**Cordless controller for serological pipettes**

**Who and why**
- Cell-culture and chemistry labs fill and empty serological pipettes all day. Staff need a rechargeable, motorized pistol-grip controller that works in one hand.
- Volume is read on the pipette. The controller only moves the air.

**Use**
- Takes glass and plastic pipettes of 1 to 100 mL, with mouth ends of 4.8 to 8.0 mm, pushed in with up to 20 N.
- Fills a 25 mL pipette in 7 s or less. Can also fill at 0.3 mL/s or slower, to set a meniscus.
- Lifts a 400 mm column of water and holds it without dripping when the fingers let go.
- Drains by gravity or blows out under power. At least 1.5 mm of finger travel gives gravity flow alone, with a felt change before power starts.
- Finger force never over 10 N.
- Little vibration in the hand.

**Size and power**
- At most 230 g, and within 220 x 190 x 60 mm without a pipette.
- Runs an 8 h day with the motor on for a quarter of it. Recharges within 5 h.
- Charger: 5 V, barrel plug 3.5 x 1.3 mm.
- Shows charging and low battery. The battery can be changed without opening the rest.

**Contamination and cleaning**
- Liquid drawn too far must not reach the inside.
- Uses the labs' stock hydrophobic disc filter: 29 mm housing, Luer connections to ISO 80369-7.
- The filter is reached by hand, without tools.
- Whatever the pipette touches withstands an autoclave at 121 °C for 20 minutes. The body is wiped with 70% ethanol.
- Room temperature 10 to 30 °C.

**Making**
- 20,000 a year.
- The maker moulds plastics and rubber, turns small metal parts and assembles by hand.
- Moulds open in a straight line, with side slides only where needed. Units are not adjusted one by one.

---

**What the air has to do**

25 mL in 7 s is 3.6 mL/s. A 400 mm column needs only 4 kPa. The hard part is the range: the same tool must creep at 0.3 mL/s in a small pipette.

A piston that displaces the sample's own volume is the simplest air source, but 100 mL in a 30 mm cylinder takes 141 mm of stroke, which no grip holds. A small diaphragm pump has no such limit. I take a 14 mm diaphragm with a 7 mm rigid centre and a crank throw of 0.5 mm. It sweeps π/12 x (14² + 14 x 7 + 7²) x 1.0 = 90 mm³ a turn. At 4,500 rpm that is 6.7 mL/s before losses, so the pump may lose almost half and still fill in time. At 4 kPa the air loads the crank with 0.004 x 90 x 0.5 = 0.18 N mm, against a motor that stalls at 4.5.

Controlling flow by motor speed alone fails at the slow end. One turn moves 0.09 mL, so a 1 mL pipette would jump by 9% at each stroke. The finger must therefore meter the air at a valve. A dial sets the motor's general speed.

**One pump, two directions**

The pump always runs one way. A second pump for blowing would add another motor and crowd the grip. Instead I use two triggers, each with its own valve: the upper joins the pipette to the pump's suction, the lower to its pressure.

A spool with sliding O-rings would do the switching, but rubber sliding under squeeze sticks and then jumps, just where the user wants a drop. So each valve is a steel double needle, 3.98 h6 in a reamed 4 H7 land, which leaves 0.02 to 0.04 mm of play. The O-rings only seat and lift, on 20° cones at the land's ends. The front needle controls a vent to the housing, the rear one the gate to the pipette. At rest the springs seat both gate rings, and trapped air holds the column.

The needle tapers set the sequence over 5 mm of travel:

- Fill: the vent needle closes at 0.6 and the motor starts at 0.7. Air first passes only the needle's play. The gate's taper begins to open at 3.4.
- Dispense: the gate ring lifts while the vent is open, so liquid drains by gravity. At 2.3 the trigger meets the switch plunger, which the finger feels. At 2.8 the motor starts, and the vent needle closes fully at 4.1.

The gate ring is squeezed 0.15 mm on a 20° cone, so it needs 0.15 / sin 20° = 0.44 mm to lift. Gravity flow thus has about 1.85 mm before the felt check.

The return spring has 0.6 mm wire, a 6.9 mm mean diameter and ten coils: 70,000 x 0.6⁴ / (8 x 6.9³ x 10) = 0.35 N/mm. Fitted at 25.1 from a free 32.5, it gives 2.6 N at rest and 4.3 N at full travel. The switch adds 1.5 N. I allow about 2 N for seating the vent ring, which makes 8 N at the stop.

**Where the weight goes**

Three AA rechargeables weigh about 80 g and would take the tool past 230 g. A 700 mAh lithium pouch weighs 15 g. The pump and motor sit at the foot of the grip and the valves behind the triggers. Less than 20 mm of height is left between them, and the hoses need it, so the 44 mm pack goes into the arched back under its own snap-on lid. A foam pad holds it down and leaves it room to swell. The speed dial is sunk in a well in the grip's flank, so the hand does not turn it.

**A nose that comes apart**

The cone, a silicone adapter, the disc filter and a silicone seat form one airway. Two soft joints must be squeezed together, 0.3 mm at the adapter and 0.2 mm at the seat, plus up to 0.35 mm shared between them as the socket takes up its play in the shells. A bayonet would have to do that in a fraction of a turn. A 35 x 2 thread does it gently, and its 6 mm come undone in three turns. The cone's collar meets the shells' rim, which stops the squeeze. The pipette's 20 N push goes through adapter, filter and seat into the socket.

The adapter's bore tapers from 9.3 to 4.3 mm over 22 mm, to seal mouth ends from 8.0 down to 4.8 mm. Six ribs, in a lead-in and the first 7 mm of the taper, steady thick pipettes, and a 3.5 mm neck behind the taper grips the thinnest. A hydrophobic filter wetted with water blocks, which protects the pump. Solvents soak through it.

Tightening at 500 N mm pulls the socket down with roughly 500 / (0.2 x 35) = 71 N. The shells' 1.2 mm rib takes this about 1.7 mm from the wall. If only half the ring bears, 6 x 71 x 1.7 / (67 x 1.2²) = 7.5 MPa. ABS yields at about 40, but creep under this lasting pull and the notch at the rib's root are still to be tested.

**Materials and how they are made**

At 20,000 a year, moulds pay for nearly everything.

- Shells, lid, triggers and dial are injection-moulded ABS. The shells have 2 mm walls, 1.2 mm ribs and 0.6° draft, and the trigger and socket openings lie on the seam.
- The cone is polypropylene, for the autoclave. The socket is acetal.
- The valve block is moulded acetal with its seats formed by pins. Airways are drilled afterwards and the lands reamed last, which also removes the burrs that drilling leaves in them.
- Bracket, chamber plate and port cover are PBT with 30% glass, for flat, stiff sealing faces.
- Rubber pieces are compression-moulded: the diaphragm in EPDM, the valve sheet, adapter, seat, motor sleeve and outer band in silicone. The sleeve keeps the motor off the shells.
- Valve stems are turned from 303 stainless and the eccentric from brass.

I buy the motor, 683 bearing, switches, potentiometer, cell, charge socket, O-rings, filter and screws. The board is to carry the charger, the motor's pulse-width drive, and a red charging lamp and a yellow low-battery lamp behind one light pipe. So far only its outline, switches and potentiometer are drawn.

**Putting it together**

The rod takes its bearing, eccentric and diaphragm first. The motor is screwed to the bracket, the rod passes through the bracket's bore, and the set screw fixes the eccentric to the shaft. The chamber plate follows, then valve sheet and cover on its one dowel, with four screws.

In the valve block, stems with their gate rings enter from behind. Vent rings, springs and triggers go on from the front, and caps are welded in behind. Board, valves, pump, charge socket and head socket are all laid into the left shell from one side. Hoses, leads and dial follow, then the right shell and its four screws. Band, cell, lid and nose come last. Fixed needle sizes replace any adjustment.

**Check against the brief**

- Mass: met, 200 g of 230. Size: met, 194 x 168 x 50 mm within 220 x 190 x 60.
- 25 mL in 7 s: to be tested. I estimate 5.4 mL/s, or 4.6 s.
- 0.3 mL/s or slower: to be tested; estimate 0.1 mL/s.
- Lifting and holding 400 mm: the air takes 0.18 N mm of the 1.8 that I estimate at the slowest setting on a low cell; lift and drip to be tested.
- Gravity travel of 1.5 mm: met in length only, about 1.85 mm before the felt check. Only the needle's play passes air until 1.9 of travel, so the rate there is to be tested. If it is too slow, the gate's taper must start earlier.
- Finger force: 8 N worked out; the ring's share is to be tested.
- Mouth ends of 4.8 to 8.0 mm: met in size, both lie within the taper. Grip and seal after a 20 N push are to be tested, since the push is carried by soft rubber and the filter.
- Running time: to be tested. 1 W / 3.7 V is 0.27 A, so 700 mAh should last 2.6 h against 2 h.
- Charging in 5 h: to be tested. About 0.25 A gives 2.8 h plus the final taper.
- Charger plug and separate battery access: met, by a 3.5 x 1.3 mm socket and the cell's own lid.
- Showing charging and low battery: the light pipe is in place; the lamps and their circuit are still to be designed, then tested.
- Overfilling: the filter blocks watery liquids; to be tested wet. Missed for solvents, which soak through it.
- Filter access: met, three turns by hand.
- Stock filter: met in diameter, 29 mm in a 29.4 mm bore. Sealing on its Luer ends is to be tested across makes.
- Autoclave: the materials suit 121 °C; thread fit after repeated cycles is to be tested.
- Ethanol wiping: the outer materials stand brief contact, but cracking of stressed ABS at screws and catches is to be tested. The lid is not sealed, so the body must never be immersed.
- Vibration: to be tested.
- Room temperature: at 10 °C the acetal lands shrink by 4 x 0.0001 x 10 = 0.004 mm, so the needles stay free; running time there is to be tested.
- Moulding: the shells open sideways; the valve block needs slides for its bores and slanted barb. The head socket's inner thread does not open in a straight line: it needs an unscrewing core, or a profile shallow and round enough to strip off. The toolmaker must still check this and the other pieces.
- Use in chemistry labs: missed for flammable and corrosive liquids, whose vapour reaches the motor.

Three weak points remain. The pump vents inside the housing, which saves ducts but rules out flammable and corrosive liquids. Chemistry labs will draw up solvents all the same, and the motor's brushes can ignite the vapour. Before release, the vents of both valves must be enclosed and led out through the shell; a pipe at the pump itself would rob the lower trigger of its pressure. The housing must then be tested for vapour, also after overfilling with solvent, and the triggers again for finger force. Still to be worked out is the seal in front of each valve, where stem, spring and trigger move 5 mm. It may add at most 2 N to the 8 N at the stop. On release it may drag by no more than 0.6 N, since the spring has 2.6 N at rest and the gate ring, like the vent ring, needs about 2 N to seat. The air it displaces must leave by the outlet, not push at the pipette. The outlet needs a place that the hand does not cover. The model does not yet have these enclosed vents or their outlet through the shell; both valves still vent into the housing. Solvent drawn too far also soaks through the filter into the pump, and enclosed vents do not stop that; a barrier is still to be found. And at the slowest setting on a low cell, I estimate that the motor gives only 1.8 N mm. A pump blocked at 0.6 bar needs 0.06 x 90 x 0.5 = 2.7, so it stalls. The board must then cut the current, or its lowest setting must be raised; this is to be tested.

design.py (build123d, millimetres) builds the pieces and their assembly, and ends with product, the parts list, where each made piece names the folder of its shop programs. Its other words: bodies: what moves as one, the first standing still; joins: how the copies of a body hold; joints: a tree, each at 0 in the pose drawn; after: joints that move first; holds_by: the pair that keeps a setting, or hand, or load; stops: copies that meet at the end of a range; loops: pins that close a linkage; followers: pushed along until they touch; springs: their two ends; order: each copy with the way it comes from, and how far; show: about six seconds of the product at work; comes_out: pulls right out; along: threaded on before the wire is fixed; bends: pressed aside as the other moves; limbs: a latch, tab or flap that bends as part of its piece; yearly: how many are made in a year; spec: the ratings, loads, sizes and flows of such a product; harnesses: wires and cables with their ends, holds and runs, cut to length; tolerances: datums, sizes and fits that matter, by piece. Part 1 of 2:

FILE: design.py
"""Cordless serological pipette controller: a diaphragm pump and two trigger valves in a pistol grip."""
from functools import cache
from math import asin, atan, copysign, degrees, radians, tan

from build123d import *


ALONG_X, ALONG_Y = Rot(0, 90, 0), Rot(-90, 0, 0)
UP, DOWN = (Align.CENTER, Align.CENTER, Align.MIN), (Align.CENTER, Align.CENTER, Align.MAX)

# Housing. HEAD lies in the ball, with Z up the nose's axis; BACK lies on the band's arc, in the middle of the arched back.
WALL, RIB, DRAFT, PLAY = 2, 1.2, 0.6, 0.2
SLOPE = tan(radians(DRAFT))
BALL_R, COLLAR_Z = 24, -11
BAND_W, BAND_PROUD, GROOVE, BAND_R = 9.5, 1.3, 0.6, 530
HEAD = Pos(-69, 0, 169.5) * Rot(0, 18, 0)
TO_BACK = Pos(0, 0, -BAND_R) * Rot(0, 8, 0) * Pos(0, 0, BAND_R)
BACK = HEAD * TO_BACK
# Control net of the grip: rows of front x, z, back x, z and half width; OVAL shapes a row; PLAN is the back's outline.
GRIP = [(-27, 0, 28.5, 0, 18), (-24, 54.5, 30, 42.5, 17), (-20.5, 98.5, 29.5, 70.5, 17), (-13.5, 121, 26, 85.5, 17),
        (-7.5, 130, 26.5, 95, 17), (-8, 135.5, 35.5, 101, 17), (-27, 140.5, 55, 95, 17.5)]
OVAL = [(0, 0), (0.002, 0.45), (0.08, 0.9), (0.27, 1.05), (0.5, 1.05), (0.73, 1.05), (0.92, 0.9), (0.998, 0.45), (1, 0)]
PLAN = [(-67, 0, -8.5), (-66.7, 21, -8.5), (-61, 18, -8), (-25, 20, -1.5), (25, 23, 0), (68, 21, -8.5), (71, 14, -9), (71.2, 17, -9), (71.5, 0, -9)]
CROWN_Z, CROWN_R, CROWN_ACROSS = 17.5, 205, 23
LID_FRONT, LID_CORNER, LID_BACK, LID_EDGE = -30, -20, 63, 7.2
LIP_H, DECK_Z, GUIDE_Y = 1.2, 1.5, 16.4
HOOKS, HOOK_W, HOOK_T, LEAD_IN = [(-21, -1, 0.8), (47, 1, 0.6)], 8, 0.9, 0.7  # the lid's snap arms: place, way they point and barb
PRY_AT, PRY_W, PRY_H = BACK * Pos(45, 15, LID_EDGE - 2), 8, 2.2  # blind pocket under the lid's edge
CELL, CELL_X, PAD, PAD_GAP = (44, 20.5, 8.3), 5, (28, 14, 2), 1.4  # the pack with its protection board; the foam pad leaves it room to swell
PEG_D, PEG_HEAD, PEG_Z, PEGS = 3, 3.7, -2, (0.19, 0.38, 0.58, 0.77)  # the band's pegs, at these shares of the back's outline
BAND_GRIP = 0.4  # the band is moulded this much smaller than its groove all round
SHELL_SCREWS = [Pos(20, 0, 9), Pos(-13.5, 0, 54), BACK * Pos(-41, 0, 7.5), BACK * Pos(58, 0, -5)]
PILOT, CLEAR, BOSS_D, SCREW_SEAT, SCREW_WELL = 1.75, 2.4, 5, 2.5, 4.8  # for 2.2 tapping screws
JACK, JACK_NOSE, JACK_AT = (5, 7, 11), (4.8, 1.8), Pos(-19, 0, 2.1)  # socket for a 3.5 x 1.3 barrel plug; its nose reaches through the base

# Nose
NOSE_L, NOSE_D, NOSE_ROOT_D, NOSE_WALL, COLLAR_D, COLLAR_R, DIMPLES = 72, 22, 24.4, 1.8, 42.5, 24.5, 12
THREAD_D, THREAD_PITCH, THREAD_L = 35, 2, 6
MOUTH_D, THROAT_D, TAPER_L = 9.3, 4.3, 22
STEADY_D, STEADY_L, STEADY_TAPER, NECK_D = 8.7, 9, 1 / 16, 3.5  # a ribbed lead-in ahead of the taper steadies thick pipettes, a neck behind it grips the thinnest
FILTER_D, FILTER_T, FILTER_HUB, LUER_L, LUER_LUGS, LUER_BORE = 29, 5, 6.5, 8, 7.8, 4.1
SOCKET_R, FLANGE_R, FLANGE_Z, KEY_Y, SEAT_D, SEAT_H, PORT_X, PORT_Z = 19.6, 21, -4, 16.5, 13, 10, 8, 3.2
BEAD, BEAD_Z = 0.25, 2.5  # keeps the filter seat in the socket

# Triggers and valves. VALVES lies between the triggers' faces, with X along their travel.
VALVES = Pos(-33, 0, 103) * Rot(0, 15, 0)
TRIGGER_D, TRIGGER_PITCH, STAGGER, TRIGGER_L, HOLLOW = 17, 26, 4, 23.5, 2.8
AXES = [(-s * STAGGER / 2, s * TRIGGER_PITCH / 2) for s in (1, -1)]
TRAVEL, LUG_L, LUG_W, LUG_T, TRIGGER_FLOOR = 5, 24, 9, 2, 4.4
BLOCK_X, BLOCK_L, BARREL_R = TRIGGER_L + TRAVEL, 27.5, 4.8
BLOCK = VALVES * Pos(BLOCK_X, 0, 0)
BARRELS = [Pos(x, 0, z) * ALONG_X for x, z in AXES]
# Each bore has a land with the pump's port in it and a conical seat at each end: the vent in front, the gate to the pipette behind.
LAND_D, CHAMBER_D, SEAT_SLOPE = 4, 6.6, tan(radians(20))
LAND_FROM, LAND_TO, PUMP_PORT, NOSE_PORT = 2.8, 13.5, 8.5, 18
# The stem is a double needle that shares the pump's air between vent and gate. For each: the travel at which its full diameter passes the land's edge, and its taper's length.
FILL_NEEDLES, DISPENSE_NEEDLES, NEEDLE_D, NEEDLE_TAPER = ((0.6, 0.2), (3.4, 0.8)), ((4.1, 2.4), (1.9, 1.2)), LAND_D - 0.02, 1 / 15
RING_BORE, CORD, GLAND, RING_SEATED = 3, 1, 1.3, 1.15  # a ring lies this far from the land when its seat squeezes it by 15 %
VENT_RING, GATE_RING = LAND_FROM - RING_SEATED - TRAVEL, LAND_TO + RING_SEATED  # the finger seats the one, the spring the other
SHANK_D, KNURL_L, STEM_FROM, STEM_TO, WAIST_D, RAMP_L, POPPET_D, CAP_L = RING_BORE + 0.1, 8, -14.5, 16.5, 3, 0.6, 4.8, 3
CAP_PILOT_D, SHEAR_D, SHEAR_L = CHAMBER_D - 0.1, CHAMBER_D + 0.3, 1.2  # the cap's shear joint
SPRING_D, SPRING_WIRE, SPRING_SEAT, SPRING_FREE, SPRING_COILS = 7.5, 0.6, 1, 32.5, 10
SPRING_L = BLOCK_X + SPRING_SEAT - TRIGGER_FLOOR
BARB_L, AIRWAY = 6, 1.3  # for hose 4 x 2.5
GALLERY_L, BALL_SEAT = 41, (2.9, 4.5)  # the gallery joins both pipette chambers, and a ball shuts its end
GALLERY = Pos(NOSE_PORT, 0, 0) * Rot(0, -degrees(atan(STAGGER / TRIGGER_PITCH)), 0) * Pos(0, 0, -22)
NOSE_BARB = GALLERY * Pos(0, 0, GALLERY_L)
SUCTION_BARB, PRESSURE_BARB = (Pos(x + PUMP_PORT, 0, z) * Rot(turn, 0, 0) * Pos(0, 0, 5.5) for (x, z), turn in zip(AXES, (-145, 180)))
GALLERY_MOUTH = GALLERY * Rot(180, 0, 0)
DRILLINGS = [(GALLERY_MOUTH, 2.8, 33.5), *((p * Pos(0, 0, BARB_L), AIRWAY, 10) for p in (NOSE_BARB, SUCTION_BARB, PRESSURE_BARB))]
FEET, WEB_END, THRUST_Z = [(3.5, 22.5), (26.5, -22.5)], 25, 6

# Board, in the X and Z of VALVES
BOARD_T, BOARD_Y = 1.6, 5.8
BOARD = VALVES * Pos(0, -BOARD_Y - BOARD_T, 0) * Rot(-90, 0, 0)
BOARD_EDGE = [(31, -34), (59, -34), (59, -12), (55, 0), (55, 12), (64, 20), (64, 36), (63, 41), (53, 41), (52, 38.5), (27, 38.5), (27, 0), (31, -4)]
BOARD_HOLES = [*((BLOCK_X + x, z) for x, z in FEET), (49, 34)]
SWITCH, SWITCH_Z, SWITCH_GAP, PLUNGER_L, SWITCH_TRAVEL = (8, 5.5, 6), (3.6, -3.6), (0.2, 2.3), 5.5, 5
SWITCH_AT = [(x + TRIGGER_L + gap + PLUNGER_L, z) for (x, _), gap, z in zip(AXES, SWITCH_GAP, SWITCH_Z)]
POT, POT_L, DIAL_D, DIAL_H, DIAL_Y, DIAL_BAR, DIAL_TURN = (55, 23.5), 15, 16, 3.5, 13, (14, 2.4, 4.5), 150  # the dial is sunk, clear of the hand
DIAL_WELL_Y = DIAL_Y - DIAL_H + RIB + 0.3
LAMP, PIPE_D, PIPE_Y = (32, 30), 3, 17

# Pump. PUMP has its origin on the motor's axis, and X toward the diaphragm
PUMP = Pos(9, 0, 15) * Rot(0, 0, 180)
THROW, ROD_L, PISTON_HEAD, BORE = 0.5, 13, 7, 14
CRANK_D, BEARING_D, BEARING_W, RACE_D = 3, 7, 3, 4.3  # ball bearing 683
STACK, STACK_SCREWS, BRACKET_X, BRACKET_T, PLATE_T, COVER_T, COVER_SEAT = 20, 15, 13, 5, 6.5, 3.4, 1.8
RUBBER_T, RUBBER_GAP, RUBBER_D, SHEET_W, PORT_Y, FLAP_L, FLAP_T, FLAP_LIFT = 1, 0.8, 17, 11, 3.4, 2.8, 0.5, 14
MOTOR_Z, MOTOR_D, MOTOR_FLATS, MOTOR_L, MOTOR_HOLES, SHELF_T, BOOT_T = 9.5, 20, 15, 25, 12.4, 2, 1.5
SHAFT_D, SHAFT_FLAT, SHAFT_END = 2, 0.7, MOTOR_Z - 6
SPIGOT_D, DOWEL_D, DOWEL_X = 3.8, 2, 5.8
SHEET_ROOM, RECESS_R = 0.5, 5.4  # the squeezed valve sheet spreads into this room, and the recess's corners centre it
FOLD = [(PISTON_HEAD / 2, 0, RUBBER_T), ((PISTON_HEAD + BORE) / 4, 0.9, 0.6), (BORE / 2, 0, RUBBER_T)]  # the diaphragm's wave at mid-stroke: radius, rise, thickness
HUB_D, HUB_FROM, HUB_TO, SET_SCREW_Z, CRADLES = 6.5, 2.7, 6.7, 4.7, (5, 19)
CRANK = PUMP * Pos(0, THROW, 0)
ROD = CRANK * Rot(0, 0, -degrees(asin(THROW / ROD_L)))
ROD_HEAD = ROD * Pos(ROD_L, 0, 0) * ALONG_X
PUMP_HEAD = PUMP * Pos(BRACKET_X, 0, 0) * ALONG_X
COVER_BARBS = [Pos(-STACK / 2, y, COVER_T / 2) * Rot(0, -90, 0) for y in (-PORT_Y, PORT_Y)]  # inlet, outlet


def at(frame, x=0, y=0, z=0):
    return (frame * Pos(x, y, z)).position


def way(frame, x, y, z):
    return at(frame, x, y, z) - at(frame)


def turned(*profile):
    """A solid about Z from (radius, z) corners."""
    with BuildPart() as body:
        with BuildSketch(Plane.XZ):
            Polygon(*profile, align=None)
        revolve(axis=Axis.Z)
    return body.part


def post(d, z0, z1):
    """A round boss or core pin: d across at z0, and thicker by its draft at z1."""
    return turned((0, z0), (d / 2, z0), (d / 2 + abs(z1 - z0) * SLOPE, z1), (0, z1))


def rib(*corners, start=0):
    """A drafted rib on (x, z) corners that grows from y = start out to the wall; two corners give a rectangle."""
    if len(corners) == 2:
        (x0, z0), (x1, z1) = corners
        corners = (x0, z0), (x0, z1), (x1, z1), (x1, z0)
    with BuildPart() as body:
        extrude(Face(Wire.make_polygon([(x, start, z) for x, z in corners])), BALL_R, dir=(0, 1, 0), taper=-DRAFT)
    return body.part


def barb():
    return turned((0, -1), (1.45, -1), (1.45, BARB_L - 2.8), (1.6, BARB_L - 2.5), (1.25, BARB_L), (0, BARB_L))


def plan(inset, level=None):
    """Control points of the back's half outline, at one level or along the band's lower edge."""
    return [Vector(x + inset * (1 - 2 * s), y and y - inset, level or z + 0.8 * inset) for (x, y, z), (s, _) in zip(PLAN, OVAL)]


def grip_net(inset):
    """Control points of the grip's skin, moved inward by inset."""
    fronts = [Vector(r[0], 0, r[1]) for r in GRIP] + [at(BACK, *PLAN[0])]
    backs = [Vector(r[2], 0, r[3]) for r in GRIP] + [at(BACK, *PLAN[-1])]
    net = []
    for k, (*_, half) in enumerate(GRIP):
        front, back = (line[k] + (line[k + 1] - line[max(k - 1, 0)]).normalized().rotate(Axis.Y, turn) * inset for line, turn in ((fronts, 90), (backs, -90)))
        row = [front + (back - front) * s + Vector(0, share and half * share - inset, 0) for s, share in OVAL]
        net.append(row if k else [Vector(p.X, p.Y, inset + p.Y * SLOPE) for p in row])
    return net


def crown(inset):
    """The arched back."""
    return Pos(0, 0, CROWN_Z - CROWN_R) * ALONG_Y * Solid.make_torus(CROWN_R - CROWN_ACROSS, CROWN_ACROSS - inset)


def band_zone(low, high):
    """All that lies between two heights over the band's middle line."""
    return Pos(0, 0, -BAND_R) * ALONG_Y * turned((BAND_R + low, -30), (BAND_R + high, -30), (BAND_R + high, 30), (BAND_R + low, 30))


def lid_zone(gap):
    with BuildPart() as zone:
        with BuildSketch(Plane.XZ):
            Polygon((LID_CORNER + gap, LID_EDGE - 1), (LID_CORNER + gap, 0), (LID_BACK - gap, 0), (LID_BACK - gap, CROWN_Z + 1), (LID_FRONT + gap, CROWN_Z + 1), align=None)
        extrude(amount=BALL_R, both=True)
        add(band_zone(LID_EDGE, 30), mode=Mode.INTERSECT)
    return zone.part


def back_wall(inset):
    """The back's outline as an upright solid."""
    with BuildPart() as body:
        loft([Face(Wire([Edge.make_bezier(*row), Edge.make_line(row[-1], row[0])])) for row in (plan(inset, -20), plan(inset, 12))])
        mirror(about=Plane.XZ)
    return body.part


@cache
def hull(inset):
    """The +Y half of grip, back and ball, solid."""
    edge, top = ([at(BACK, *p) for p in plan(inset, level)] for level in (None, CROWN_Z + 1))
    net = grip_net(inset) + [edge]
    skins = [Face.make_bezier_surface(net), Face.make_bezier_surface([edge, top])]
    ends = [Face(Wire([Edge.make_bezier(*row), Edge.make_line(row[-1], row[0])])) for row in (net[0], top)]
    seam = Face(Wire([e for f in skins + ends for e in f.edges() if abs((e @ 0.5).Y) < 0.001]))
    body = Solid(Shell(skins + ends + [seam])).fix()
    with BuildPart() as half:
        add(body)
        add(BACK * band_zone(3, 40).cut(crown(inset)), mode=Mode.SUBTRACT)
        with Locations(HEAD):
            Sphere(BALL_R - inset, arc_size3=180, align=None)
    return half.part


def band_seat(depth):
    return (TO_BACK * back_wall(depth)).fuse(Solid.make_sphere(BALL_R - depth))


def pegs():
    """Where the band's pegs pass the inside of the +Y wall."""
    wall = Edge.make_bezier(*plan(WALL))
    return [Pos(p.X, p.Y, PEG_Z) * ALONG_Y for p in wall.positions(PEGS)]


def lip(outer, inner, height):
    """A strip along the seam between two insets; it stops short of the band."""
    faces = [hull(inset).faces().filter_by(Plane.XZ)[0] for inset in (outer, inner)]
    with BuildPart() as strip:
        extrude(faces[0].cut(faces[1]).faces(), height, dir=(0, 1, 0))
        add(HEAD * band_zone(-8 + (height > 0), 8 - (height > 0)), mode=Mode.SUBTRACT)
        with Locations(HEAD * Pos(BALL_R + 4, 0, 0)):  # a square end under the neck
            Box(24 - (height > 0), 10, 20, align=DOWN, mode=Mode.SUBTRACT)
    return strip.part


def motor_section(grow, z0, z1):
    with BuildPart() as body:
        with BuildSketch(Plane.XY.offset(z0)):
            Circle(MOTOR_D / 2 + grow)
            Rectangle(MOTOR_FLATS + 2 * grow, 30, mode=Mode.INTERSECT)
        extrude(amount=z1 - z0)
    return body.part


def seam_openings():
    """Trigger holes and the charge socket's hole, half in each shell."""
    holes = [VALVES * Pos(x + 8, 0, z) * ALONG_X * Solid.make_cylinder(TRIGGER_D / 2 + PLAY, TRIGGER_L - 4) for x, z in AXES]
    return holes + [JACK_AT * Pos(0, 0, -4) * Solid.make_cylinder(JACK_NOSE[0] / 2 + PLAY, 5)]


def shell_ribs():
    """The ribs that both shells have."""
    stop, bay, tail = TRIGGER_L - LUG_T - 0.4, LID_FRONT - 2, LID_BACK + 0.5
    with BuildPart() as ribs:
        for z, bore in ((FLANGE_Z - RIB - 0.35, SOCKET_R + 0.1), (FLANGE_Z + WALL + 0.35, KEY_Y - 1.5)):  # hold the head socket
            add(HEAD * rib((-BALL_R, z), (FLANGE_R + 1, z + RIB)).cut(Pos(0, 0, -10) * Solid.make_cylinder(bore, 20)))
        with Locations(HEAD * Pos(0, 0, FLANGE_Z + 1)):
            Box(3 + PLAY, 2 * KEY_Y + 3.5, 6, align=UP, mode=Mode.SUBTRACT)  # keyway
        for x, z in AXES:  # guide the triggers
            add(VALVES * Pos(x, 0, z) * rib((stop - RIB, -LUG_L / 2), (stop, LUG_L / 2)))
            add(VALVES * Pos(x, 0, z + copysign(10, z)) * rib((stop - 0.5, -RIB / 2), (stop + TRAVEL + 1.5, RIB / 2), start=LUG_W / 2 + PLAY))
        for z in CRADLES:
            add(Pos(at(PUMP, 0, 0, MOTOR_Z + z)) * rib((-13, -RIB / 2), (25, RIB / 2)).cut(motor_section(BOOT_T - 0.25, -2, 2)))
        for z, x, y in ((5, JACK[0] + PLAY, JACK[1] + PLAY), (JACK[2] + 0.1, JACK[0] + PLAY, 4.6)):  # pocket of the charge socket
            add(JACK_AT * rib((-9, z), (4, z + RIB)).cut(Pos(-x / 2, -y / 2, 0) * Solid.make_box(x, y, 20)))
        add(JACK_AT * Pos(0, 0, JACK[2] + 1) * rib((-RIB / 2, 0), (RIB / 2, 6), start=2.6))  # gusset against the plug's push
        add(BACK * rib((bay - RIB, DECK_Z - RIB), (bay - RIB, 20), (bay, 20), (bay, DECK_Z), (tail, DECK_Z), (tail, 9), (tail + RIB, 9), (tail + RIB, DECK_Z - RIB)))  # the cell's bay
        for side in (-1, 1):  # locate the cell
            end, flank = CELL_X + side * (CELL[0] / 2 + 1.1), CELL_X + side * 12
            add(BACK * rib((end - RIB / 2, DECK_Z - 1), (end + RIB / 2, DECK_Z + 1.8)))
            add(BACK * rib((flank - RIB / 2, DECK_Z - 1), (flank + RIB / 2, DECK_Z + 3), start=CELL[1] / 2 + PLAY))
        for x, out, _ in HOOKS:  # slots for the lid's catches
            with BuildSketch(Plane(BACK * Pos(x, 0, DECK_Z) * Rot(90, 0, 0))):
                Polygon(*((out * u, z) for u, z in ((-2, -2), (0, -2), (0, -LEAD_IN), (2 * LEAD_IN, LEAD_IN), (-2, LEAD_IN))), align=None)
            extrude(amount=HOOK_W / 2 + PLAY, both=True, mode=Mode.SUBTRACT)
        with Locations(BACK * Pos(37, 0, DECK_Z)):  # way to the cell's plug
            Box(13, 16, 5, mode=Mode.SUBTRACT)
    return ribs.part


def half_shell(bosses, seam_lip, mode):
    with BuildPart() as shell:
        add(hull(0))
        fillet(shell.faces().sort_by(Axis.Z)[0].edges().sort_by(SortBy.LENGTH)[-1], 1)
        add(hull(WALL).cut(shell_ribs(), *bosses), mode=Mode.SUBTRACT)
        add(seam_lip, mode=mode)
        add(HEAD * band_zone(-BAND_W / 2, BAND_W / 2).cut(band_seat(GROOVE)), mode=Mode.SUBTRACT)
        add([BACK * lid_zone(0), *seam_openings(), *(BACK * p * post(PEG_D, -2, WALL + 1) for p in pegs())], mode=Mode.SUBTRACT)
        with Locations(HEAD * Pos(0, 0, COLLAR_Z)):
            Cylinder(BALL_R, 15, align=DOWN, mode=Mode.SUBTRACT)
    return shell.part


def make_left_shell():
    seats = SHELL_SCREWS + [VALVES * Pos(x, BOARD_Y + BOARD_T, z) for x, z in BOARD_HOLES]
    boss = post(BOSS_D, 0, BALL_R).cut(post(PILOT - 0.4, BALL_R, 0))
    with BuildPart() as shell:
        add(half_shell([p * ALONG_Y * boss for p in seats], lip(1.1, WALL, -LIP_H), Mode.ADD))
        mirror(about=Plane.XZ, mode=Mode.REPLACE)
    return shell.part


def make_right_shell():
    dial, lamp = (VALVES * Pos(x, 0, z) * ALONG_Y for x, z in (POT, LAMP))
    bosses = [p * ALONG_Y * post(SCREW_WELL + 2.4, 0, BALL_R) for p in SHELL_SCREWS] + [lamp * post(PIPE_D + 3, PIPE_Y - 5, BALL_R)]
    bosses += [BLOCK * Pos(WEB_END + PLAY, 0, z) * rib((0, -RIB / 2), (30, RIB / 2)) for z in (-THRUST_Z, THRUST_Z)]  # take the fingers' push off the valve block
    bosses += [dial * post(DIAL_D + 3, DIAL_WELL_Y, BALL_R), PRY_AT * rib((-PRY_W / 2 - RIB, -PRY_H / 2 - RIB), (PRY_W / 2 + RIB, PRY_H), start=-RIB)]  # walls of the dial's well and the pry pocket
    with BuildPart() as shell:
        add(half_shell(bosses, lip(1, WALL + 0.1, LIP_H + 0.1), Mode.SUBTRACT))
        with Locations(*(p * ALONG_Y for p in SHELL_SCREWS)):
            add(post(SCREW_WELL, SCREW_SEAT, BALL_R), mode=Mode.SUBTRACT)
            Cylinder(CLEAR / 2, 8, mode=Mode.SUBTRACT)
        with Locations(lamp * Pos(0, 0, 7)):
            Cylinder((PIPE_D + PLAY) / 2, 15, align=UP, mode=Mode.SUBTRACT)
        add([dial * post(DIAL_D + 0.5, 7, BALL_R), PRY_AT * rib((-PRY_W / 2, -PRY_H / 2), (PRY_W / 2, PRY_H / 2))], mode=Mode.SUBTRACT)
    return shell.part


def make_band():
    with BuildPart() as band:
        add(TO_BACK * back_wall(-BAND_PROUD))
        Cylinder(BALL_R + 1, 16)
        add(band_zone(-BAND_W / 2, BAND_W / 2), mode=Mode.INTERSECT)
        fillet([e for e in band.edges() if e.length < 11 and abs((e @ 0.5).Y) > 1], 6)  # waist behind the ball
        fillet([e for e in band.edges() if e.geom_type != GeomType.LINE and abs((e % 0.5).Z) < 0.5], 0.4)
        add(band_seat(GROOVE + BAND_GRIP), mode=Mode.SUBTRACT)
        peg = turned((0, WALL), (PEG_D / 2, WALL), (PEG_D / 2, -0.3), (PEG_HEAD / 2, -0.3), (PEG_HEAD / 2, -0.9), (1, -2.8), (0, -2.8))
        for place in pegs():
            add([TO_BACK * place * peg, (TO_BACK * place * peg).mirror(Plane.XZ)])
    return band.part


def make_battery_lid():
    catch = DECK_Z - RIB - 0.05
    with BuildPart() as fittings:
        for x, out, bite in HOOKS:
            arm = ((0.7, 20), (0.5, DECK_Z + 0.7), (0, DECK_Z + 0.2), (0, catch), (bite, catch - 0.5), (bite, catch - 0.8),
                   (0.35 - HOOK_T, catch - 3.6), (-HOOK_T, catch - 3.6), (-0.25 - HOOK_T, 20))
            with BuildSketch(Plane.XZ):
                Polygon(*((x + out * u, z) for u, z in arm), align=None)
            extrude(amount=HOOK_W / 2, both=True)
        with BuildSketch(Plane.XY.offset(DECK_Z + CELL[2] + 0.1 + PAD_GAP)):  # ribs on the cell's pad
            with Locations((CELL_X - 12, 0), (CELL_X + 12, 0)):
                Rectangle(1.1, 16)
        extrude(amount=12, taper=-DRAFT)
        with BuildSketch(Plane.XY.offset(DECK_Z + 2)):  # guides inside the shells' rims
            with Locations((2, 0)), GridLocations(14, 2 * GUIDE_Y - 4, 2, 2):
                Rectangle(1, 4)
        extrude(amount=14, taper=-DRAFT)
        add(crown(WALL / 2), mode=Mode.INTERSECT)
    with BuildPart() as lid:
        add(crown(0))
        add(lid_zone(PLAY), mode=Mode.INTERSECT)
        add(crown(WALL), mode=Mode.SUBTRACT)
        add(fittings.part)
        with BuildSketch(Plane.XY.offset(CROWN_Z - 1.8)):  # nail notch
            with Locations((LID_CORNER + 1, 0)):
                SlotOverall(11, 3.5, rotation=90)
        extrude(amount=2, mode=Mode.SUBTRACT)
    return lid.part


def dimple(length, d):
    """An ellipsoid along X."""
    with BuildPart() as body:
        with BuildSketch(Plane.XZ):
            Ellipse(length / 2, d / 2)
            split(bisect_by=Plane.XZ)
        revolve(axis=Axis.X)
    return body.part


def make_nose_cone():
    thread, top, floor = THREAD_D / 2, COLLAR_Z + THREAD_L, NOSE_WALL - NOSE_L
    with BuildPart() as cone:
        Sphere(COLLAR_R)
        with Locations((0, 0, COLLAR_Z)):
            Cylinder(COLLAR_D / 2, COLLAR_R, align=DOWN, mode=Mode.INTERSECT)
        add(turned((0, -NOSE_L), (NOSE_D / 2, -NOSE_L), (NOSE_ROOT_D / 2, -18), (thread, -14), (thread, top - 0.6), (thread - 0.6, top), (0, top)))
        for radius, edge in zip((0.8, 7), cone.edges().filter_by(lambda e: e.is_closed).sort_by(Axis.Z)):
            fillet(edge, radius)
        with PolarLocations(0, DIMPLES, start_angle=-7):
            add(Rot(0, -43, 0) * Pos(0, 0, -COLLAR_R - 3.5) * dimple(16, 9), mode=Mode.SUBTRACT)
        add(turned((0, -NOSE_L), (5.8, -NOSE_L), (6, floor), (NOSE_D / 2 - NOSE_WALL, floor), (NOSE_ROOT_D / 2 - NOSE_WALL, -22), (11.5, -19.5), (FILTER_D / 2 + PLAY, -16.5),
                   (FILTER_D / 2 + 0.35, top), (0, top)), mode=Mode.SUBTRACT)
        add(Pos(0, 0, COLLAR_Z) * turned((thread, 0), (thread + 0.1, -2.6), (thread + 1.1, -2.6), (thread + 2, 0)), mode=Mode.SUBTRACT)  # cores out the collar
    return cone.part


def make_pipette_adapter():
    top, throat = NOSE_L - NOSE_WALL + COLLAR_Z - FILTER_T + 0.3, STEADY_L + TAPER_L
    mouth = (MOUTH_D + STEADY_L * STEADY_TAPER) / 2
    with BuildPart() as adapter:
        add(turned((mouth, 0), (7.5, 0), (7, throat - 3), (5, throat + 1), (5, top - 4), (7, top - 2), (7, top), (2.3, top), (LUER_BORE / 2, top - 0.8), (LUER_BORE / 2, top - LUER_L),
                   (NECK_D / 2, top - LUER_L - 1.5), (NECK_D / 2, throat + 3.5), (THROAT_D / 2, throat), (MOUTH_D / 2, STEADY_L)))
        with BuildSketch(*(Plane.XZ.rotated((0, 0, 60 * k)) for k in range(6))):  # ribs that steady the pipette
            Polygon((mouth, 0), (6, 0), (6, TAPER_L), *(((STEADY_D - z * STEADY_TAPER) / 2, z) for z in (TAPER_L, 1.2)), align=None)
        extrude(amount=1, both=True)
        for z in (0, 10, 20):  # ribs that grip the cone
            r = NOSE_D / 2 - NOSE_WALL + 0.25 + z * 0.028
            add(turned((6.5, z), (r - 0.9, z), (r, z + 1), (r, z + 2), (6.5, z + 3.5)))
    return adapter.part


def make_filter():
    """Luer male spigot below, Luer female hub above (ISO 80369-7)."""
    r, hub, tip = FILTER_D / 2, FILTER_HUB / 2, -FILTER_T - LUER_L
    return turned((1, tip), (1.98, tip), (2.22, -FILTER_T), (r, -FILTER_T), (r, 0), (hub, 0), (hub, LUER_L), (2.15, LUER_L), (1.91, 0), (1, 0))


def make_filter_seat():
    """A narrow lip grips the filter's hub; the bore above it clears Luer lock lugs."""
    r, grip, bore = SEAT_D / 2 + 0.15, FILTER_HUB / 2 - 0.3, LUER_LUGS / 2 + 0.3
    return turned((bore, -0.2), (r - BEAD, -0.2), (r - BEAD, BEAD_Z), (r, BEAD_Z + 0.4), (r, SEAT_H - 0.6), (r - 0.6, SEAT_H), (1.5, SEAT_H), (1.5, LUER_L),
                  (bore, LUER_L), (bore, 5), (grip, 4), (grip, 2), (bore, 0.5))


def make_head_socket():
    roof, deck, hub = COLLAR_Z + SEAT_H, FLANGE_Z + WALL, SEAT_D / 2
    with BuildPart() as socket:
        add(turned((THREAD_D / 2, COLLAR_Z), (SOCKET_R - 0.8, COLLAR_Z), (SOCKET_R - 0.1, COLLAR_Z + 1.4), (SOCKET_R, FLANGE_Z), (FLANGE_R, FLANGE_Z), (FLANGE_R, deck),
                   (hub + 1.5, deck), (hub + 1.4, roof + 1.6), (3, roof + 1.6), (2.9, PORT_Z + 2.8), (0, PORT_Z + 2.8), (0, PORT_Z + 1.2), (1.4, PORT_Z + 1.2), (1.5, roof),
                   (hub - 0.1, roof), (hub, COLLAR_Z + BEAD_Z + 0.4), (hub - BEAD, COLLAR_Z + BEAD_Z), (hub - BEAD, COLLAR_Z + 1.5),
                   (hub + 1.5, COLLAR_Z + 1.5), (hub + 1.6, FLANGE_Z), (THREAD_D / 2, FLANGE_Z)))
        with Locations((0, KEY_Y, deck), (0, -KEY_Y, deck)):  # keys
            Box(3, 3, 1.8, align=UP)
        with Locations(Pos(PORT_X, 0, PORT_Z) * ALONG_X):
            Cylinder(1.7, PORT_X - 2, align=DOWN)
            add(barb())
            Cylinder(AIRWAY / 2, 2 * PORT_X, mode=Mode.SUBTRACT)
    return socket.part


def make_trigger():
    r, seat, tip = TRIGGER_D / 2, BLOCK_X + STEM_FROM, BLOCK_X + VENT_RING - CORD / 2
    with BuildPart() as trigger:
        Cone(r - 0.22, r, TRIGGER_L, align=UP)
        add(Pos(0, 0, HOLLOW - 15) * Rot(0, 0, 90) * dimple(46, 30), mode=Mode.SUBTRACT)
        fillet(trigger.faces().filter_by(GeomType.REVOLUTION)[0].outer_wire().edges(), 0.5)
        with BuildSketch(Plane.XY.offset(TRIGGER_L)):  # collar
            RectangleRounded(LUG_L, LUG_W, 1)
        extrude(amount=-LUG_T)
        add(post(TRIGGER_D - 3.6, TRIGGER_FLOOR, TRIGGER_L), mode=Mode.SUBTRACT)
        add(turned((0, TRIGGER_FLOOR), (3, TRIGGER_FLOOR), (2.8, tip - 1.2), (POPPET_D / 2, tip), (0, tip)))  # the hub's end backs the vent ring
        add(post(1.9, TRIGGER_FLOOR, seat), mode=Mode.SUBTRACT)
        with Locations((0, 0, seat)):
            Cylinder(SHANK_D / 2 - 0.02, tip - seat, align=UP, mode=Mode.SUBTRACT)
    return trigger.part


def valve_bore(stock):
    """Spring seat, vent seat, land, gate seat and pipette chamber; stock is left in the land for the reamer, and gives the pin its draft."""
    spring, land, chamber = SPRING_D / 2 + 0.15, LAND_D / 2, CHAMBER_D / 2 - 0.1
    return turned((0, 0), (spring, 0), (spring, SPRING_SEAT), (land + (LAND_FROM - SPRING_SEAT) * SEAT_SLOPE, SPRING_SEAT), (land - stock, LAND_FROM + stock / SEAT_SLOPE),
                  *((r, LAND_TO + (r - land) / SEAT_SLOPE) for r in (land - stock / 3, chamber)), (CHAMBER_D / 2, BLOCK_L), (0, BLOCK_L))


def valve_block_moulding(stock):
    root = at(SUCTION_BARB, z=1.1)
    with BuildPart() as block:
        with Locations(*BARRELS):
            Cylinder(BARREL_R, BLOCK_L, align=UP)
        with Locations(GALLERY):
            Cylinder(2.8, GALLERY_L, align=UP)
        with Locations((WEB_END, -WALL / 2, 0)):  # web, and its flange against the shell's thrust ribs
            Box(WEB_END - NOSE_PORT, WALL, TRIGGER_PITCH, align=(Align.MAX, Align.MIN, Align.CENTER))
        with BuildSketch(Plane.XZ):
            with Locations((WEB_END - WALL / 2, 0)):
                Rectangle(WALL, TRIGGER_PITCH)
        extrude(amount=-4, taper=DRAFT)
        with BuildSketch(Plane.XZ):  # the triggers land on these
            with Locations(*AXES):
                Rectangle(3, TRIGGER_D + 1, align=(Align.MIN, Align.CENTER))
        extrude(amount=-2.8)
        with BuildSketch(Plane.YZ.offset(root.X)):  # gusset under the slanted barb
            Polygon((0, AXES[0][1]), (0, root.Z), (root.Y, root.Z), align=None)
        extrude(amount=1.6, both=True)
        for (x, z), (_, axis) in zip(FEET, AXES):
            with BuildSketch(Plane.XZ):
                with Locations((x, (z + axis) / 2)):
                    Rectangle(2.6, abs(z - axis))
            extrude(amount=4.5, taper=DRAFT)
            with Locations(Pos(x, 0, z) * ALONG_Y):
                add(post(5.4, -BOARD_Y, 0))
                Cylinder(CLEAR / 2, 20, mode=Mode.SUBTRACT)
        with Locations(NOSE_BARB, SUCTION_BARB, PRESSURE_BARB):
            add(barb())
        add([p * valve_bore(stock) for p in BARRELS], mode=Mode.SUBTRACT)
    return block.part


def make_valve_block():
    with BuildPart() as block:
        add(valve_block_moulding(0))
        for mouth, d, depth in [*DRILLINGS, (GALLERY_MOUTH, *BALL_SEAT)]:
            add(mouth * turned((0, 0), (d / 2, 0), (d / 2, 0.3 * d - depth), (0, -depth)), mode=Mode.SUBTRACT)
    return block.part


def needle_profile(needles):
    """(radius, z) corners from the vent needle over the waist to the gate needle."""
    (shuts, vent_l), (opens, gate_l) = needles
    vent, gate = LAND_FROM - shuts, LAND_TO - opens
    corners = [(NEEDLE_D, vent), (NEEDLE_D - vent_l * NEEDLE_TAPER, vent + vent_l), (WAIST_D, vent + vent_l + RAMP_L),
               (WAIST_D, gate - gate_l - RAMP_L), (NEEDLE_D - gate_l * NEEDLE_TAPER, gate - gate_l), (NEEDLE_D, gate)]
    return [(d / 2, z) for d, z in corners]


def valve_stem(needles):
    root, needle, head, shoulder, neck = SHANK_D / 2, NEEDLE_D / 2, POPPET_D / 2, VENT_RING + CORD / 2, GATE_RING + CORD / 2
    return turned((0, STEM_FROM), (root - 0.2, STEM_FROM), (root, STEM_FROM + 0.2), (root, shoulder), (needle, shoulder), *needle_profile(needles),
                  (needle, neck - GLAND), (root, neck - GLAND), (root, neck), (head, neck), (head, STEM_TO - 0.3), (head - 0.3, STEM_TO), (0, STEM_TO))


def make_fill_stem():
    """Its vent closes as the motor starts; the gate needle then meters the suction."""
    return valve_stem(FILL_NEEDLES)


def make_dispense_stem():
    """Its gate needle meters the flow by gravity; once the motor runs, the vent needle meters the pressure."""
    return valve_stem(DISPENSE_NEEDLES)


def make_valve_cap():
    """Shuts the pipette chamber. It is welded in ultrasonically: the pilot centres it, and the step of the shear joint melts into the bore."""
    with BuildPart() as cap:
        Cylinder(BARREL_R - 0.3, RIB, align=UP)
        add(turned((0, 0), (SHEAR_D / 2, 0), (SHEAR_D / 2, -SHEAR_L), (CAP_PILOT_D / 2, -SHEAR_L - 0.2), (CAP_PILOT_D / 2, -CAP_L), (0, -CAP_L)))
        add(post(CHAMBER_D - 2 * RIB, 0, -CAP_L), mode=Mode.SUBTRACT)
    return cap.part


def make_return_spring():
    r = SPRING_D / 2
    return turned((r - SPRING_WIRE, 0), (r, 0), (r, SPRING_L), (r - SPRING_WIRE, SPRING_L))


def stack_plate(thickness, hole):
    with BuildPart() as plate:
        with BuildSketch():
            RectangleRounded(STACK, STACK, 2.4)
        extrude(amount=thickness, taper=DRAFT)
        with GridLocations(STACK_SCREWS, STACK_SCREWS, 2, 2):
            Hole(hole / 2)
    return plate.part


def make_pump_bracket():
    with BuildPart() as bracket:
        with Locations(Pos(BRACKET_X, 0, 0) * Rot(0, -90, 0)):
            add(stack_plate(BRACKET_T, PILOT))
            add(post(BORE, BRACKET_T, 0), mode=Mode.SUBTRACT)
        with BuildSketch(Plane.XY.offset(MOTOR_Z)):  # motor shelf
            RectangleRounded(10, STACK - 1, 4)
            Rectangle(BRACKET_X - BRACKET_T, STACK - 1, align=(Align.MIN, Align.CENTER))
            Circle(3.1, mode=Mode.SUBTRACT)
            with GridLocations(0, MOTOR_HOLES, 1, 2):
                Circle(1.1, mode=Mode.SUBTRACT)
        extrude(amount=-SHELF_T)
    return bracket.part


def make_eccentric():
    """About the crank pin (m5); the motor's shaft bottoms in the blind hole."""
    pin, end, bore = CRANK_D / 2 + 0.003, BEARING_W / 2, SHAFT_D / 2
    with BuildPart() as eccentric:
        add(turned((0, -end), (pin - 0.2, -end), (pin, 0.2 - end), (pin, end), (RACE_D / 2 - 0.1, end), (RACE_D / 2 - 0.1, HUB_FROM), (HUB_D / 2, HUB_FROM), (HUB_D / 2, HUB_TO), (0, HUB_TO)))
        with Locations((0, -THROW, 0)):
            add(turned((0, SHAFT_END - 0.6), (bore, SHAFT_END), (bore, HUB_TO - 0.2), (bore + 0.2, HUB_TO), (0, HUB_TO)), mode=Mode.SUBTRACT)
        with Locations(Pos(0, -THROW, SET_SCREW_Z) * ALONG_Y):
            Cylinder(1, HUB_D, align=UP, mode=Mode.SUBTRACT)
            Cylinder(0.8, HUB_D, mode=Mode.SUBTRACT)
    return eccentric.part


def make_pump_rod():
    with BuildPart() as rod:
        with Locations((0, 0, -BEARING_W / 2)):
            Cylinder(BEARING_D / 2 + RIB, BEARING_W + 0.8, align=UP)
        with Locations(Pos(ROD_L, 0, 0) * ALONG_X):
            add(turned((0, RUBBER_GAP), (SPIGOT_D / 2, RUBBER_GAP), (SPIGOT_D / 2, 0),  # the clamp plate lands on this spigot
                       (PISTON_HEAD / 2, 0), (PISTON_HEAD / 2, -1.2), (2.1, -1.8), (2.1, -7), (1.2, -8.5), (1.2, 1 - ROD_L), (0, 1 - ROD_L)))
            Cylinder(0.8, 2 * 6.3, mode=Mode.SUBTRACT)
        Cylinder(BEARING_D / 2 - 0.04, BEARING_W, mode=Mode.SUBTRACT)
        Hole(BEARING_D / 2 - 0.5)  # leaves a shoulder for the outer ring
    return rod.part


def make_diaphragm():
    with BuildPart() as diaphragm:
        with BuildSketch(Plane.XZ):
            with BuildLine():
                low, high = ([(r, rise + (RUBBER_GAP + side * t) / 2) for r, rise, t in FOLD] for side in (-1, 1))
                for wave in (low, high):
                    Spline(*wave, tangents=((1, 0), (1, 0)))
                for k, r in ((0, SPIGOT_D / 2), (-1, RUBBER_D / 2)):  # the clamped hub and rim
                    Polyline(low[k], (r, low[k][1]), (r, high[k][1]), high[k])
            make_face()
        revolve(axis=Axis.Z)
    return diaphragm.part


def make_clamp_plate():
    return turned((1.1, 0), (PISTON_HEAD / 2, 0), (PISTON_HEAD / 2, 1.2), (PISTON_HEAD / 2 - 0.4, 1.6), (2, 1.6), (1.1, 0.7))


def flap_pocket(y, face, depth):
    """As long as the sheet's window, so that the flap's root is clamped flat."""
    with BuildPart() as pocket:
        with BuildSketch(Plane.XY.offset(face)):
            with Locations((0, y)):
                RectangleRounded(2 * FLAP_L, 4.6, 1.5)
        extrude(amount=depth)
    return pocket.part


def make_chamber_plate():
    seat = PLATE_T - RUBBER_GAP
    with BuildPart() as plate:
        add(stack_plate(PLATE_T, CLEAR))
        add(turned((0, 0), (RUBBER_D / 2 + 0.1, 0), (RUBBER_D / 2 + 0.1, RUBBER_GAP), (BORE / 2, RUBBER_GAP), (6, 2), (3.8, 3.3), (0, 3.3)), mode=Mode.SUBTRACT)
        with BuildSketch(Plane.XY.offset(seat)):
            RectangleRounded(SHEET_W + 2 * SHEET_ROOM, RUBBER_D + 2 * SHEET_ROOM, RECESS_R)
        extrude(amount=RUBBER_GAP, mode=Mode.SUBTRACT)
        add(flap_pocket(-PORT_Y, seat, -0.9), mode=Mode.SUBTRACT)  # the inlet flap opens into this
        with Locations((DOWEL_X, 0, seat)):  # keys the valve sheet and the cover
            Cylinder(DOWEL_D / 2 - 0.05, RUBBER_GAP + 1.2, align=UP)
        with GridLocations(0, 2 * PORT_Y, 1, 2):
            Hole(0.8)
        with BuildSketch(Plane.XY.offset(PLATE_T)):  # cores out the flanks
            with GridLocations((STACK + SHEET_W) / 2, 0, 2, 1):
                SlotOverall(9.5, 1.6, rotation=90)
        extrude(amount=-4, taper=DRAFT, mode=Mode.SUBTRACT)
    return plate.part


def make_valve_sheet():
    with BuildPart() as sheet:
        with BuildSketch():
            RectangleRounded(SHEET_W, RUBBER_D, 4)
            with GridLocations(0, 2 * PORT_Y, 1, 2):
                RectangleRounded(2 * FLAP_L, 5, 1.5, mode=Mode.SUBTRACT)
            with Locations((DOWEL_X, 0)):
                Circle(DOWEL_D / 2 + 0.1, mode=Mode.SUBTRACT)
        extrude(amount=RUBBER_T)
        for y, z in ((-PORT_Y, RUBBER_T - FLAP_T), (PORT_Y, 0)):  # each flap is flush with the face that its seat is on
            with BuildSketch(Plane((0, y, z))):
                Circle(1.5)
                Rectangle(4, 2, align=(Align.MAX, Align.CENTER))
            extrude(amount=FLAP_T)
    return sheet.part


def make_port_cover():
    with BuildPart() as cover:
        add(stack_plate(COVER_T, CLEAR))
        with BuildSketch(Plane.XY.offset(COVER_SEAT)):
            with GridLocations(STACK, STACK, 2, 2):
                RectangleRounded(9.6, 9.6, 2.3)
        extrude(amount=COVER_T, mode=Mode.SUBTRACT)
        with Locations(*COVER_BARBS):
            add(barb())
            Cylinder(AIRWAY / 2, STACK, mode=Mode.SUBTRACT)
        add(flap_pocket(PORT_Y, 0, 2.4), mode=Mode.SUBTRACT)  # the outlet flap opens into this
        with Locations((0, -PORT_Y)):
            Cylinder(0.8, 2.4, align=UP, mode=Mode.SUBTRACT)
        with Locations((DOWEL_X, 0)):
            Cylinder(DOWEL_D / 2 + 0.05, 1.6, align=UP, mode=Mode.SUBTRACT)
    return cover.part


def make_motor_sleeve():
    with BuildPart() as sleeve:
        add(motor_section(BOOT_T, 2.8, MOTOR_L - 3))
        add(motor_section(BOOT_T + 0.7, CRADLES[0] + 0.8, CRADLES[1] - 0.8))
        add(motor_section(-0.1, 0, MOTOR_L), mode=Mode.SUBTRACT)
    return sleeve.part


def make_board():
    with BuildPart() as board:
        with BuildSketch():
            Polygon(*((x, -z) for x, z in BOARD_EDGE[::-1]), align=None)
            with Locations(*((x, -z) for x, z in BOARD_HOLES)):
                Circle(CLEAR / 2, mode=Mode.SUBTRACT)
            with Locations((POT[0] - 0.5, -POT[1])), GridLocations(0, 8.8, 1, 2):  # the potentiometer's lugs
                Circle(1, mode=Mode.SUBTRACT)
        extrude(amount=BOARD_T)
    return board.part


def flatted_shaft(d, length):
    """The potentiometer's 6 mm D shaft, down from its end."""
    with BuildPart() as shaft:
        Cylinder(d / 2, length, align=DOWN)
        with Locations((0, d / 2)):
            Box(d, 3, 7, align=DOWN, mode=Mode.SUBTRACT)
    return shaft.part


def make_speed_dial():
    r, seat = DIAL_D / 2, POT_L - BOARD_Y - DIAL_Y
    with BuildPart() as dial:
        add(turned((0, 0), (r - 0.8, 0), (r - 0.2, -0.6), (r, RIB - DIAL_H), (r + RIB - 0.1, RIB - DIAL_H), (r + RIB, -DIAL_H),  # the flange keeps it behind the shell
                   (r - 1.6, -DIAL_H), (r - 1.8, -1.8), (4.5, -1.8), (4.4, seat - 6), (0, seat - 6)))
        with Locations((0, 0, seat)):
            add(flatted_shaft(5.92, 6), mode=Mode.SUBTRACT)
            add(post(2.7, -seat - 1.8, 0), mode=Mode.SUBTRACT)
        with BuildSketch():  # finger bar
            SlotOverall(*DIAL_BAR[:2], rotation=90)
        extrude(amount=DIAL_BAR[2], taper=DRAFT)
        with Locations((0, -4, DIAL_BAR[2])):  # pointer
            Box(0.8, 4, 0.8, mode=Mode.SUBTRACT)
    return dial.part


def make_light_pipe():
    r, foot = PIPE_D / 2, 1.5 - BOARD_Y - PIPE_Y
    return turned((0, 0), (r - 0.3, 0), (r, -0.5), (r, -5), (r + 0.7, -5), (r + 0.7, -6.2), (r, -6.2), (r - 0.2, foot), (0, foot))


# Bought parts
def make_motor():
    with BuildPart() as motor:
        add(motor_section(0, 0, MOTOR_L))
        add(turned((0, -1.6), (3, -1.6), (3, MOTOR_L), (5, MOTOR_L), (5, MOTOR_L + 2), (0, MOTOR_L + 2)))
        Cylinder(1.02, 2 * MOTOR_L - 4, mode=Mode.SUBTRACT)
        with GridLocations(0, MOTOR_HOLES, 1, 2):
            Cylinder(1, 6, mode=Mode.SUBTRACT)
    return motor.part


def make_motor_shaft():
    with BuildPart() as shaft:
        Cylinder(SHAFT_D / 2 - 0.005, MOTOR_Z - SHAFT_END + MOTOR_L - 2, align=UP)
        with Locations((0, SHAFT_FLAT + 1)):
            Box(SHAFT_D, 2, 2.6, align=UP, mode=Mode.SUBTRACT)
    return shaft.part


def make_bearing_ring(bore, outside):
    return turned((bore / 2, 0), (outside / 2, 0), (outside / 2, BEARING_W), (bore / 2, BEARING_W))


def make_switch():
    with BuildPart() as switch:
        Box(*SWITCH, align=(Align.MIN, Align.CENTER, Align.CENTER))
        Box(12, 2.6, 2.6, mode=Mode.SUBTRACT)
    return switch.part


def make_potentiometer():
    with BuildPart() as pot:
        Box(11, 9.8, 6.8, align=UP)
        with Locations((0, 0, 6.8)):
            Hole(3.03, 4.8)
    return pot.part


def make_charge_socket():
    with BuildPart() as jack:
        Box(*JACK, align=UP)
        with Locations((0, 0, -JACK_NOSE[1])):
            Cylinder(JACK_NOSE[0] / 2, JACK_NOSE[1], align=UP)
            add(turned((0.65, 0), (1.9, 0), (1.9, 9), (0.65, 9)), mode=Mode.SUBTRACT)
        with Locations((0, -1.2, JACK[2]), (0, 1.2, JACK[2])):
            Box(1.5, 0.4, 2.5, align=UP)
    return jack.part


def make_set_screw():
    with BuildPart() as screw:
        add(turned((0, 0), (1, 0), (1, -2.5), (0.5, -3), (0, -3)))
        with BuildSketch():
            RegularPolygon(0.45, 6, major_radius=False)
        extrude(amount=-1.2, mode=Mode.SUBTRACT)
    return screw.part


def make_screw(d, length, head_d, head_h, point):
    """A cross-recessed screw with a pan head, or a countersunk one if head_h is 0."""
    r, rim = d / 2, head_d / 2
    head = [(r, 0), (rim, 0), (rim, head_h / 2), (rim * 0.65, head_h)] if head_h else [(r, r - rim), (rim, 0)]
    with BuildPart() as screw:
        add(turned((0, -length), (r - point / 2, -length), (r, point - length), *head, (0, head_h)))
        with Locations(Pos(0, 0, head_h), Pos(0, 0, head_h) * Rot(0, 0, 90)):
            Box(d, 0.5, 1.6, mode=Mode.SUBTRACT)
    return screw.part

STEMS = [BLOCK * p for p in BARRELS]
SWITCHES = [VALVES * Pos(x, SWITCH[1] / 2 - BOARD_Y, z) for x, z in SWITCH_AT]
DIAL = VALVES * Pos(POT[0], 0, POT[1]) * ALONG_Y
COVER = PUMP_HEAD * Pos(0, 0, PLATE_T)

if __name__ == "__main__":
    trigger, spring, switch = make_trigger(), make_return_spring(), make_switch()
    cap, ring = make_valve_cap(), Torus((RING_BORE + CORD) / 2, CORD / 2)
    plunger = Box(PLUNGER_L + 6 - SWITCH_TRAVEL, 2.5, 2.5, align=(Align.MIN, Align.CENTER, Align.CENTER))
    short_screw, shell_screw, long_screw = (make_screw(2.2, length, 4.2, 1.8, 1.8) for length in (6.5, 9.5, 13))
    motor_screw = make_screw(2, 4, 4, 1.6, 0.3)
    assembly = Compound(children=[
        Location() * make_left_shell(),  # Left shell-1
        Location() * make_right_shell(),  # Right shell-1
        HEAD * make_band(),  # Band-1
        BACK * make_battery_lid(),  # Battery lid-1
        HEAD * make_nose_cone(),  # Nose cone-1
        HEAD * Pos(0, 0, NOSE_WALL - NOSE_L) * make_pipette_adapter(),  # Pipette adapter-1
        HEAD * Pos(0, 0, COLLAR_Z) * make_filter(),  # Filter-1
        HEAD * Pos(0, 0, COLLAR_Z) * make_filter_seat(),  # Filter seat-1
        HEAD * make_head_socket(),  # Head socket-1
        BLOCK * make_valve_block(),  # Valve block-1
        BLOCK * GALLERY * Pos(0, 0, 1.8) * Sphere(1.5),  # Gallery ball-1
        *[p * Pos(0, 0, -BLOCK_X) * trigger for p in STEMS],  # Trigger
        STEMS[0] * make_fill_stem(),  # Fill stem-1
        STEMS[1] * make_dispense_stem(),  # Dispense stem-1
        *[p * Pos(0, 0, SPRING_SEAT - SPRING_L) * spring for p in STEMS],  # Return spring
        *[p * Pos(0, 0, BLOCK_L) * cap for p in STEMS],  # Valve cap
        *[p * Pos(0, 0, z) * ring for p in STEMS for z in (VENT_RING, GATE_RING)],  # Valve O-ring
        PUMP * make_pump_bracket(),  # Pump bracket-1
        PUMP * Pos(0, 0, MOTOR_Z) * make_motor(),  # Motor-1
        PUMP * Pos(0, 0, SHAFT_END) * make_motor_shaft(),  # Motor shaft-1
        PUMP * Pos(0, 0, MOTOR_Z) * make_motor_sleeve(),  # Motor sleeve-1
        *[PUMP * Pos(0, s * MOTOR_HOLES / 2, MOTOR_Z - SHELF_T) * Rot(180, 0, 0) * motor_screw for s in (-1, 1)],  # Motor screw
        CRANK * make_eccentric(),  # Eccentric-1
        PUMP * Pos(0, SHAFT_FLAT + 3, SET_SCREW_Z) * ALONG_Y * make_set_screw(),  # Set screw-1
        CRANK * Pos(0, 0, -BEARING_W / 2) * make_bearing_ring(CRANK_D, RACE_D),  # Bearing inner ring-1
        CRANK * Pos(0, 0, -BEARING_W / 2) * make_bearing_ring(RACE_D + 0.1, BEARING_D),  # Bearing outer ring-1
        ROD * make_pump_rod(),  # Pump rod-1
        PUMP_HEAD * make_diaphragm(),  # Diaphragm-1
        ROD_HEAD * Pos(0, 0, RUBBER_GAP) * make_clamp_plate(),  # Clamp plate-1
        ROD_HEAD * Pos(0, 0, RUBBER_GAP + 1.6) * make_screw(2, 8, 4, 0, 1.2),  # Clamp screw-1
        PUMP_HEAD * make_chamber_plate(),  # Chamber plate-1
        COVER * Pos(0, 0, -(RUBBER_GAP + RUBBER_T) / 2) * make_valve_sheet(),  # Valve sheet-1
        COVER * make_port_cover(),  # Port cover-1
        *[COVER * p * Pos(0, 0, COVER_SEAT) * long_screw for p in GridLocations(STACK_SCREWS, STACK_SCREWS, 2, 2)],  # Pump screw
        BOARD * make_board(),  # Board-1
        *[p * switch for p in SWITCHES],  # Switch
        *[p * Pos(-PLUNGER_L, 0, 0) * plunger for p in SWITCHES],  # Switch plunger
        DIAL * Pos(0, 0, -BOARD_Y) * make_potentiometer(),  # Potentiometer-1
        DIAL * Pos(0, 0, POT_L - BOARD_Y) * flatted_shaft(6, POT_L - 2),  # Potentiometer shaft-1
        DIAL * Pos(0, 0, DIAL_Y) * make_speed_dial(),  # Speed dial-1
        VALVES * Pos(LAMP[0], PIPE_Y, LAMP[1]) * ALONG_Y * make_light_pipe(),  # Light pipe-1
        BACK * Pos(CELL_X, 0, DECK_Z + 0.1) * Box(*CELL, align=UP),  # Cell-1
        BACK * Pos(CELL_X, 0, DECK_Z + 0.1 + CELL[2]) * Box(*PAD, align=UP),  # Cell pad-1
        JACK_AT * make_charge_socket(),  # Charge socket-1
        *[BLOCK * Pos(x, 0, z) * ALONG_Y * long_screw for x, z in FEET],  # Valve screw
        VALVES * Pos(BOARD_HOLES[2][0], -BOARD_Y, BOARD_HOLES[2][1]) * ALONG_Y * short_screw,  # Board screw-1
        *[p * Pos(0, SCREW_SEAT, 0) * ALONG_Y * shell_screw for p in SHELL_SCREWS],  # Shell screw
    ])

WHITE, RED, BLACK = "#eeeeee plastic", "#c4121c plastic", "black plastic"
NOSE_UP, LID_UP, PUSH = way(HEAD, 0, 0, 1), way(BACK, 0, 0, 1), way(VALVES, 1, 0, 0)
FRONT, SIDE, ABOVE, BELOW = [-1, 0, 0], [0, 1, 0], [0, 0, 1], [0, 0, -1]
CONE_THREAD = {"d": THREAD_D, "pitch": THREAD_PITCH, "from": [0, 0, COLLAR_Z], "to": [0, 0, COLLAR_Z + THREAD_L]}
CATCHES = {"front catch": 13.5, "rear catch": 8.8}  # heights of their roots
UNSCREW = 360 * THREAD_L / THREAD_PITCH
MOTOR = "brushed DC motor, size 130, 3.7 V 1 W 4500 rpm, stall torque 4.5 N mm, 6 mm flatted shaft, flying leads"
BLOCKED_BAR = 0.6  # the most that the pump gives against a wet filter


def made(name, material, finish, **more):
    return {name: {"folder": name.lower().replace(" ", "_"), "material": material, "finish": finish, **more}}


def copies(name, count):
    return [f"{name}-{k + 1}" for k in range(count)]


def put(names, direction, travel=40):
    return {"put": [names] if isinstance(names, str) else names, "from": direction, "travel": travel}
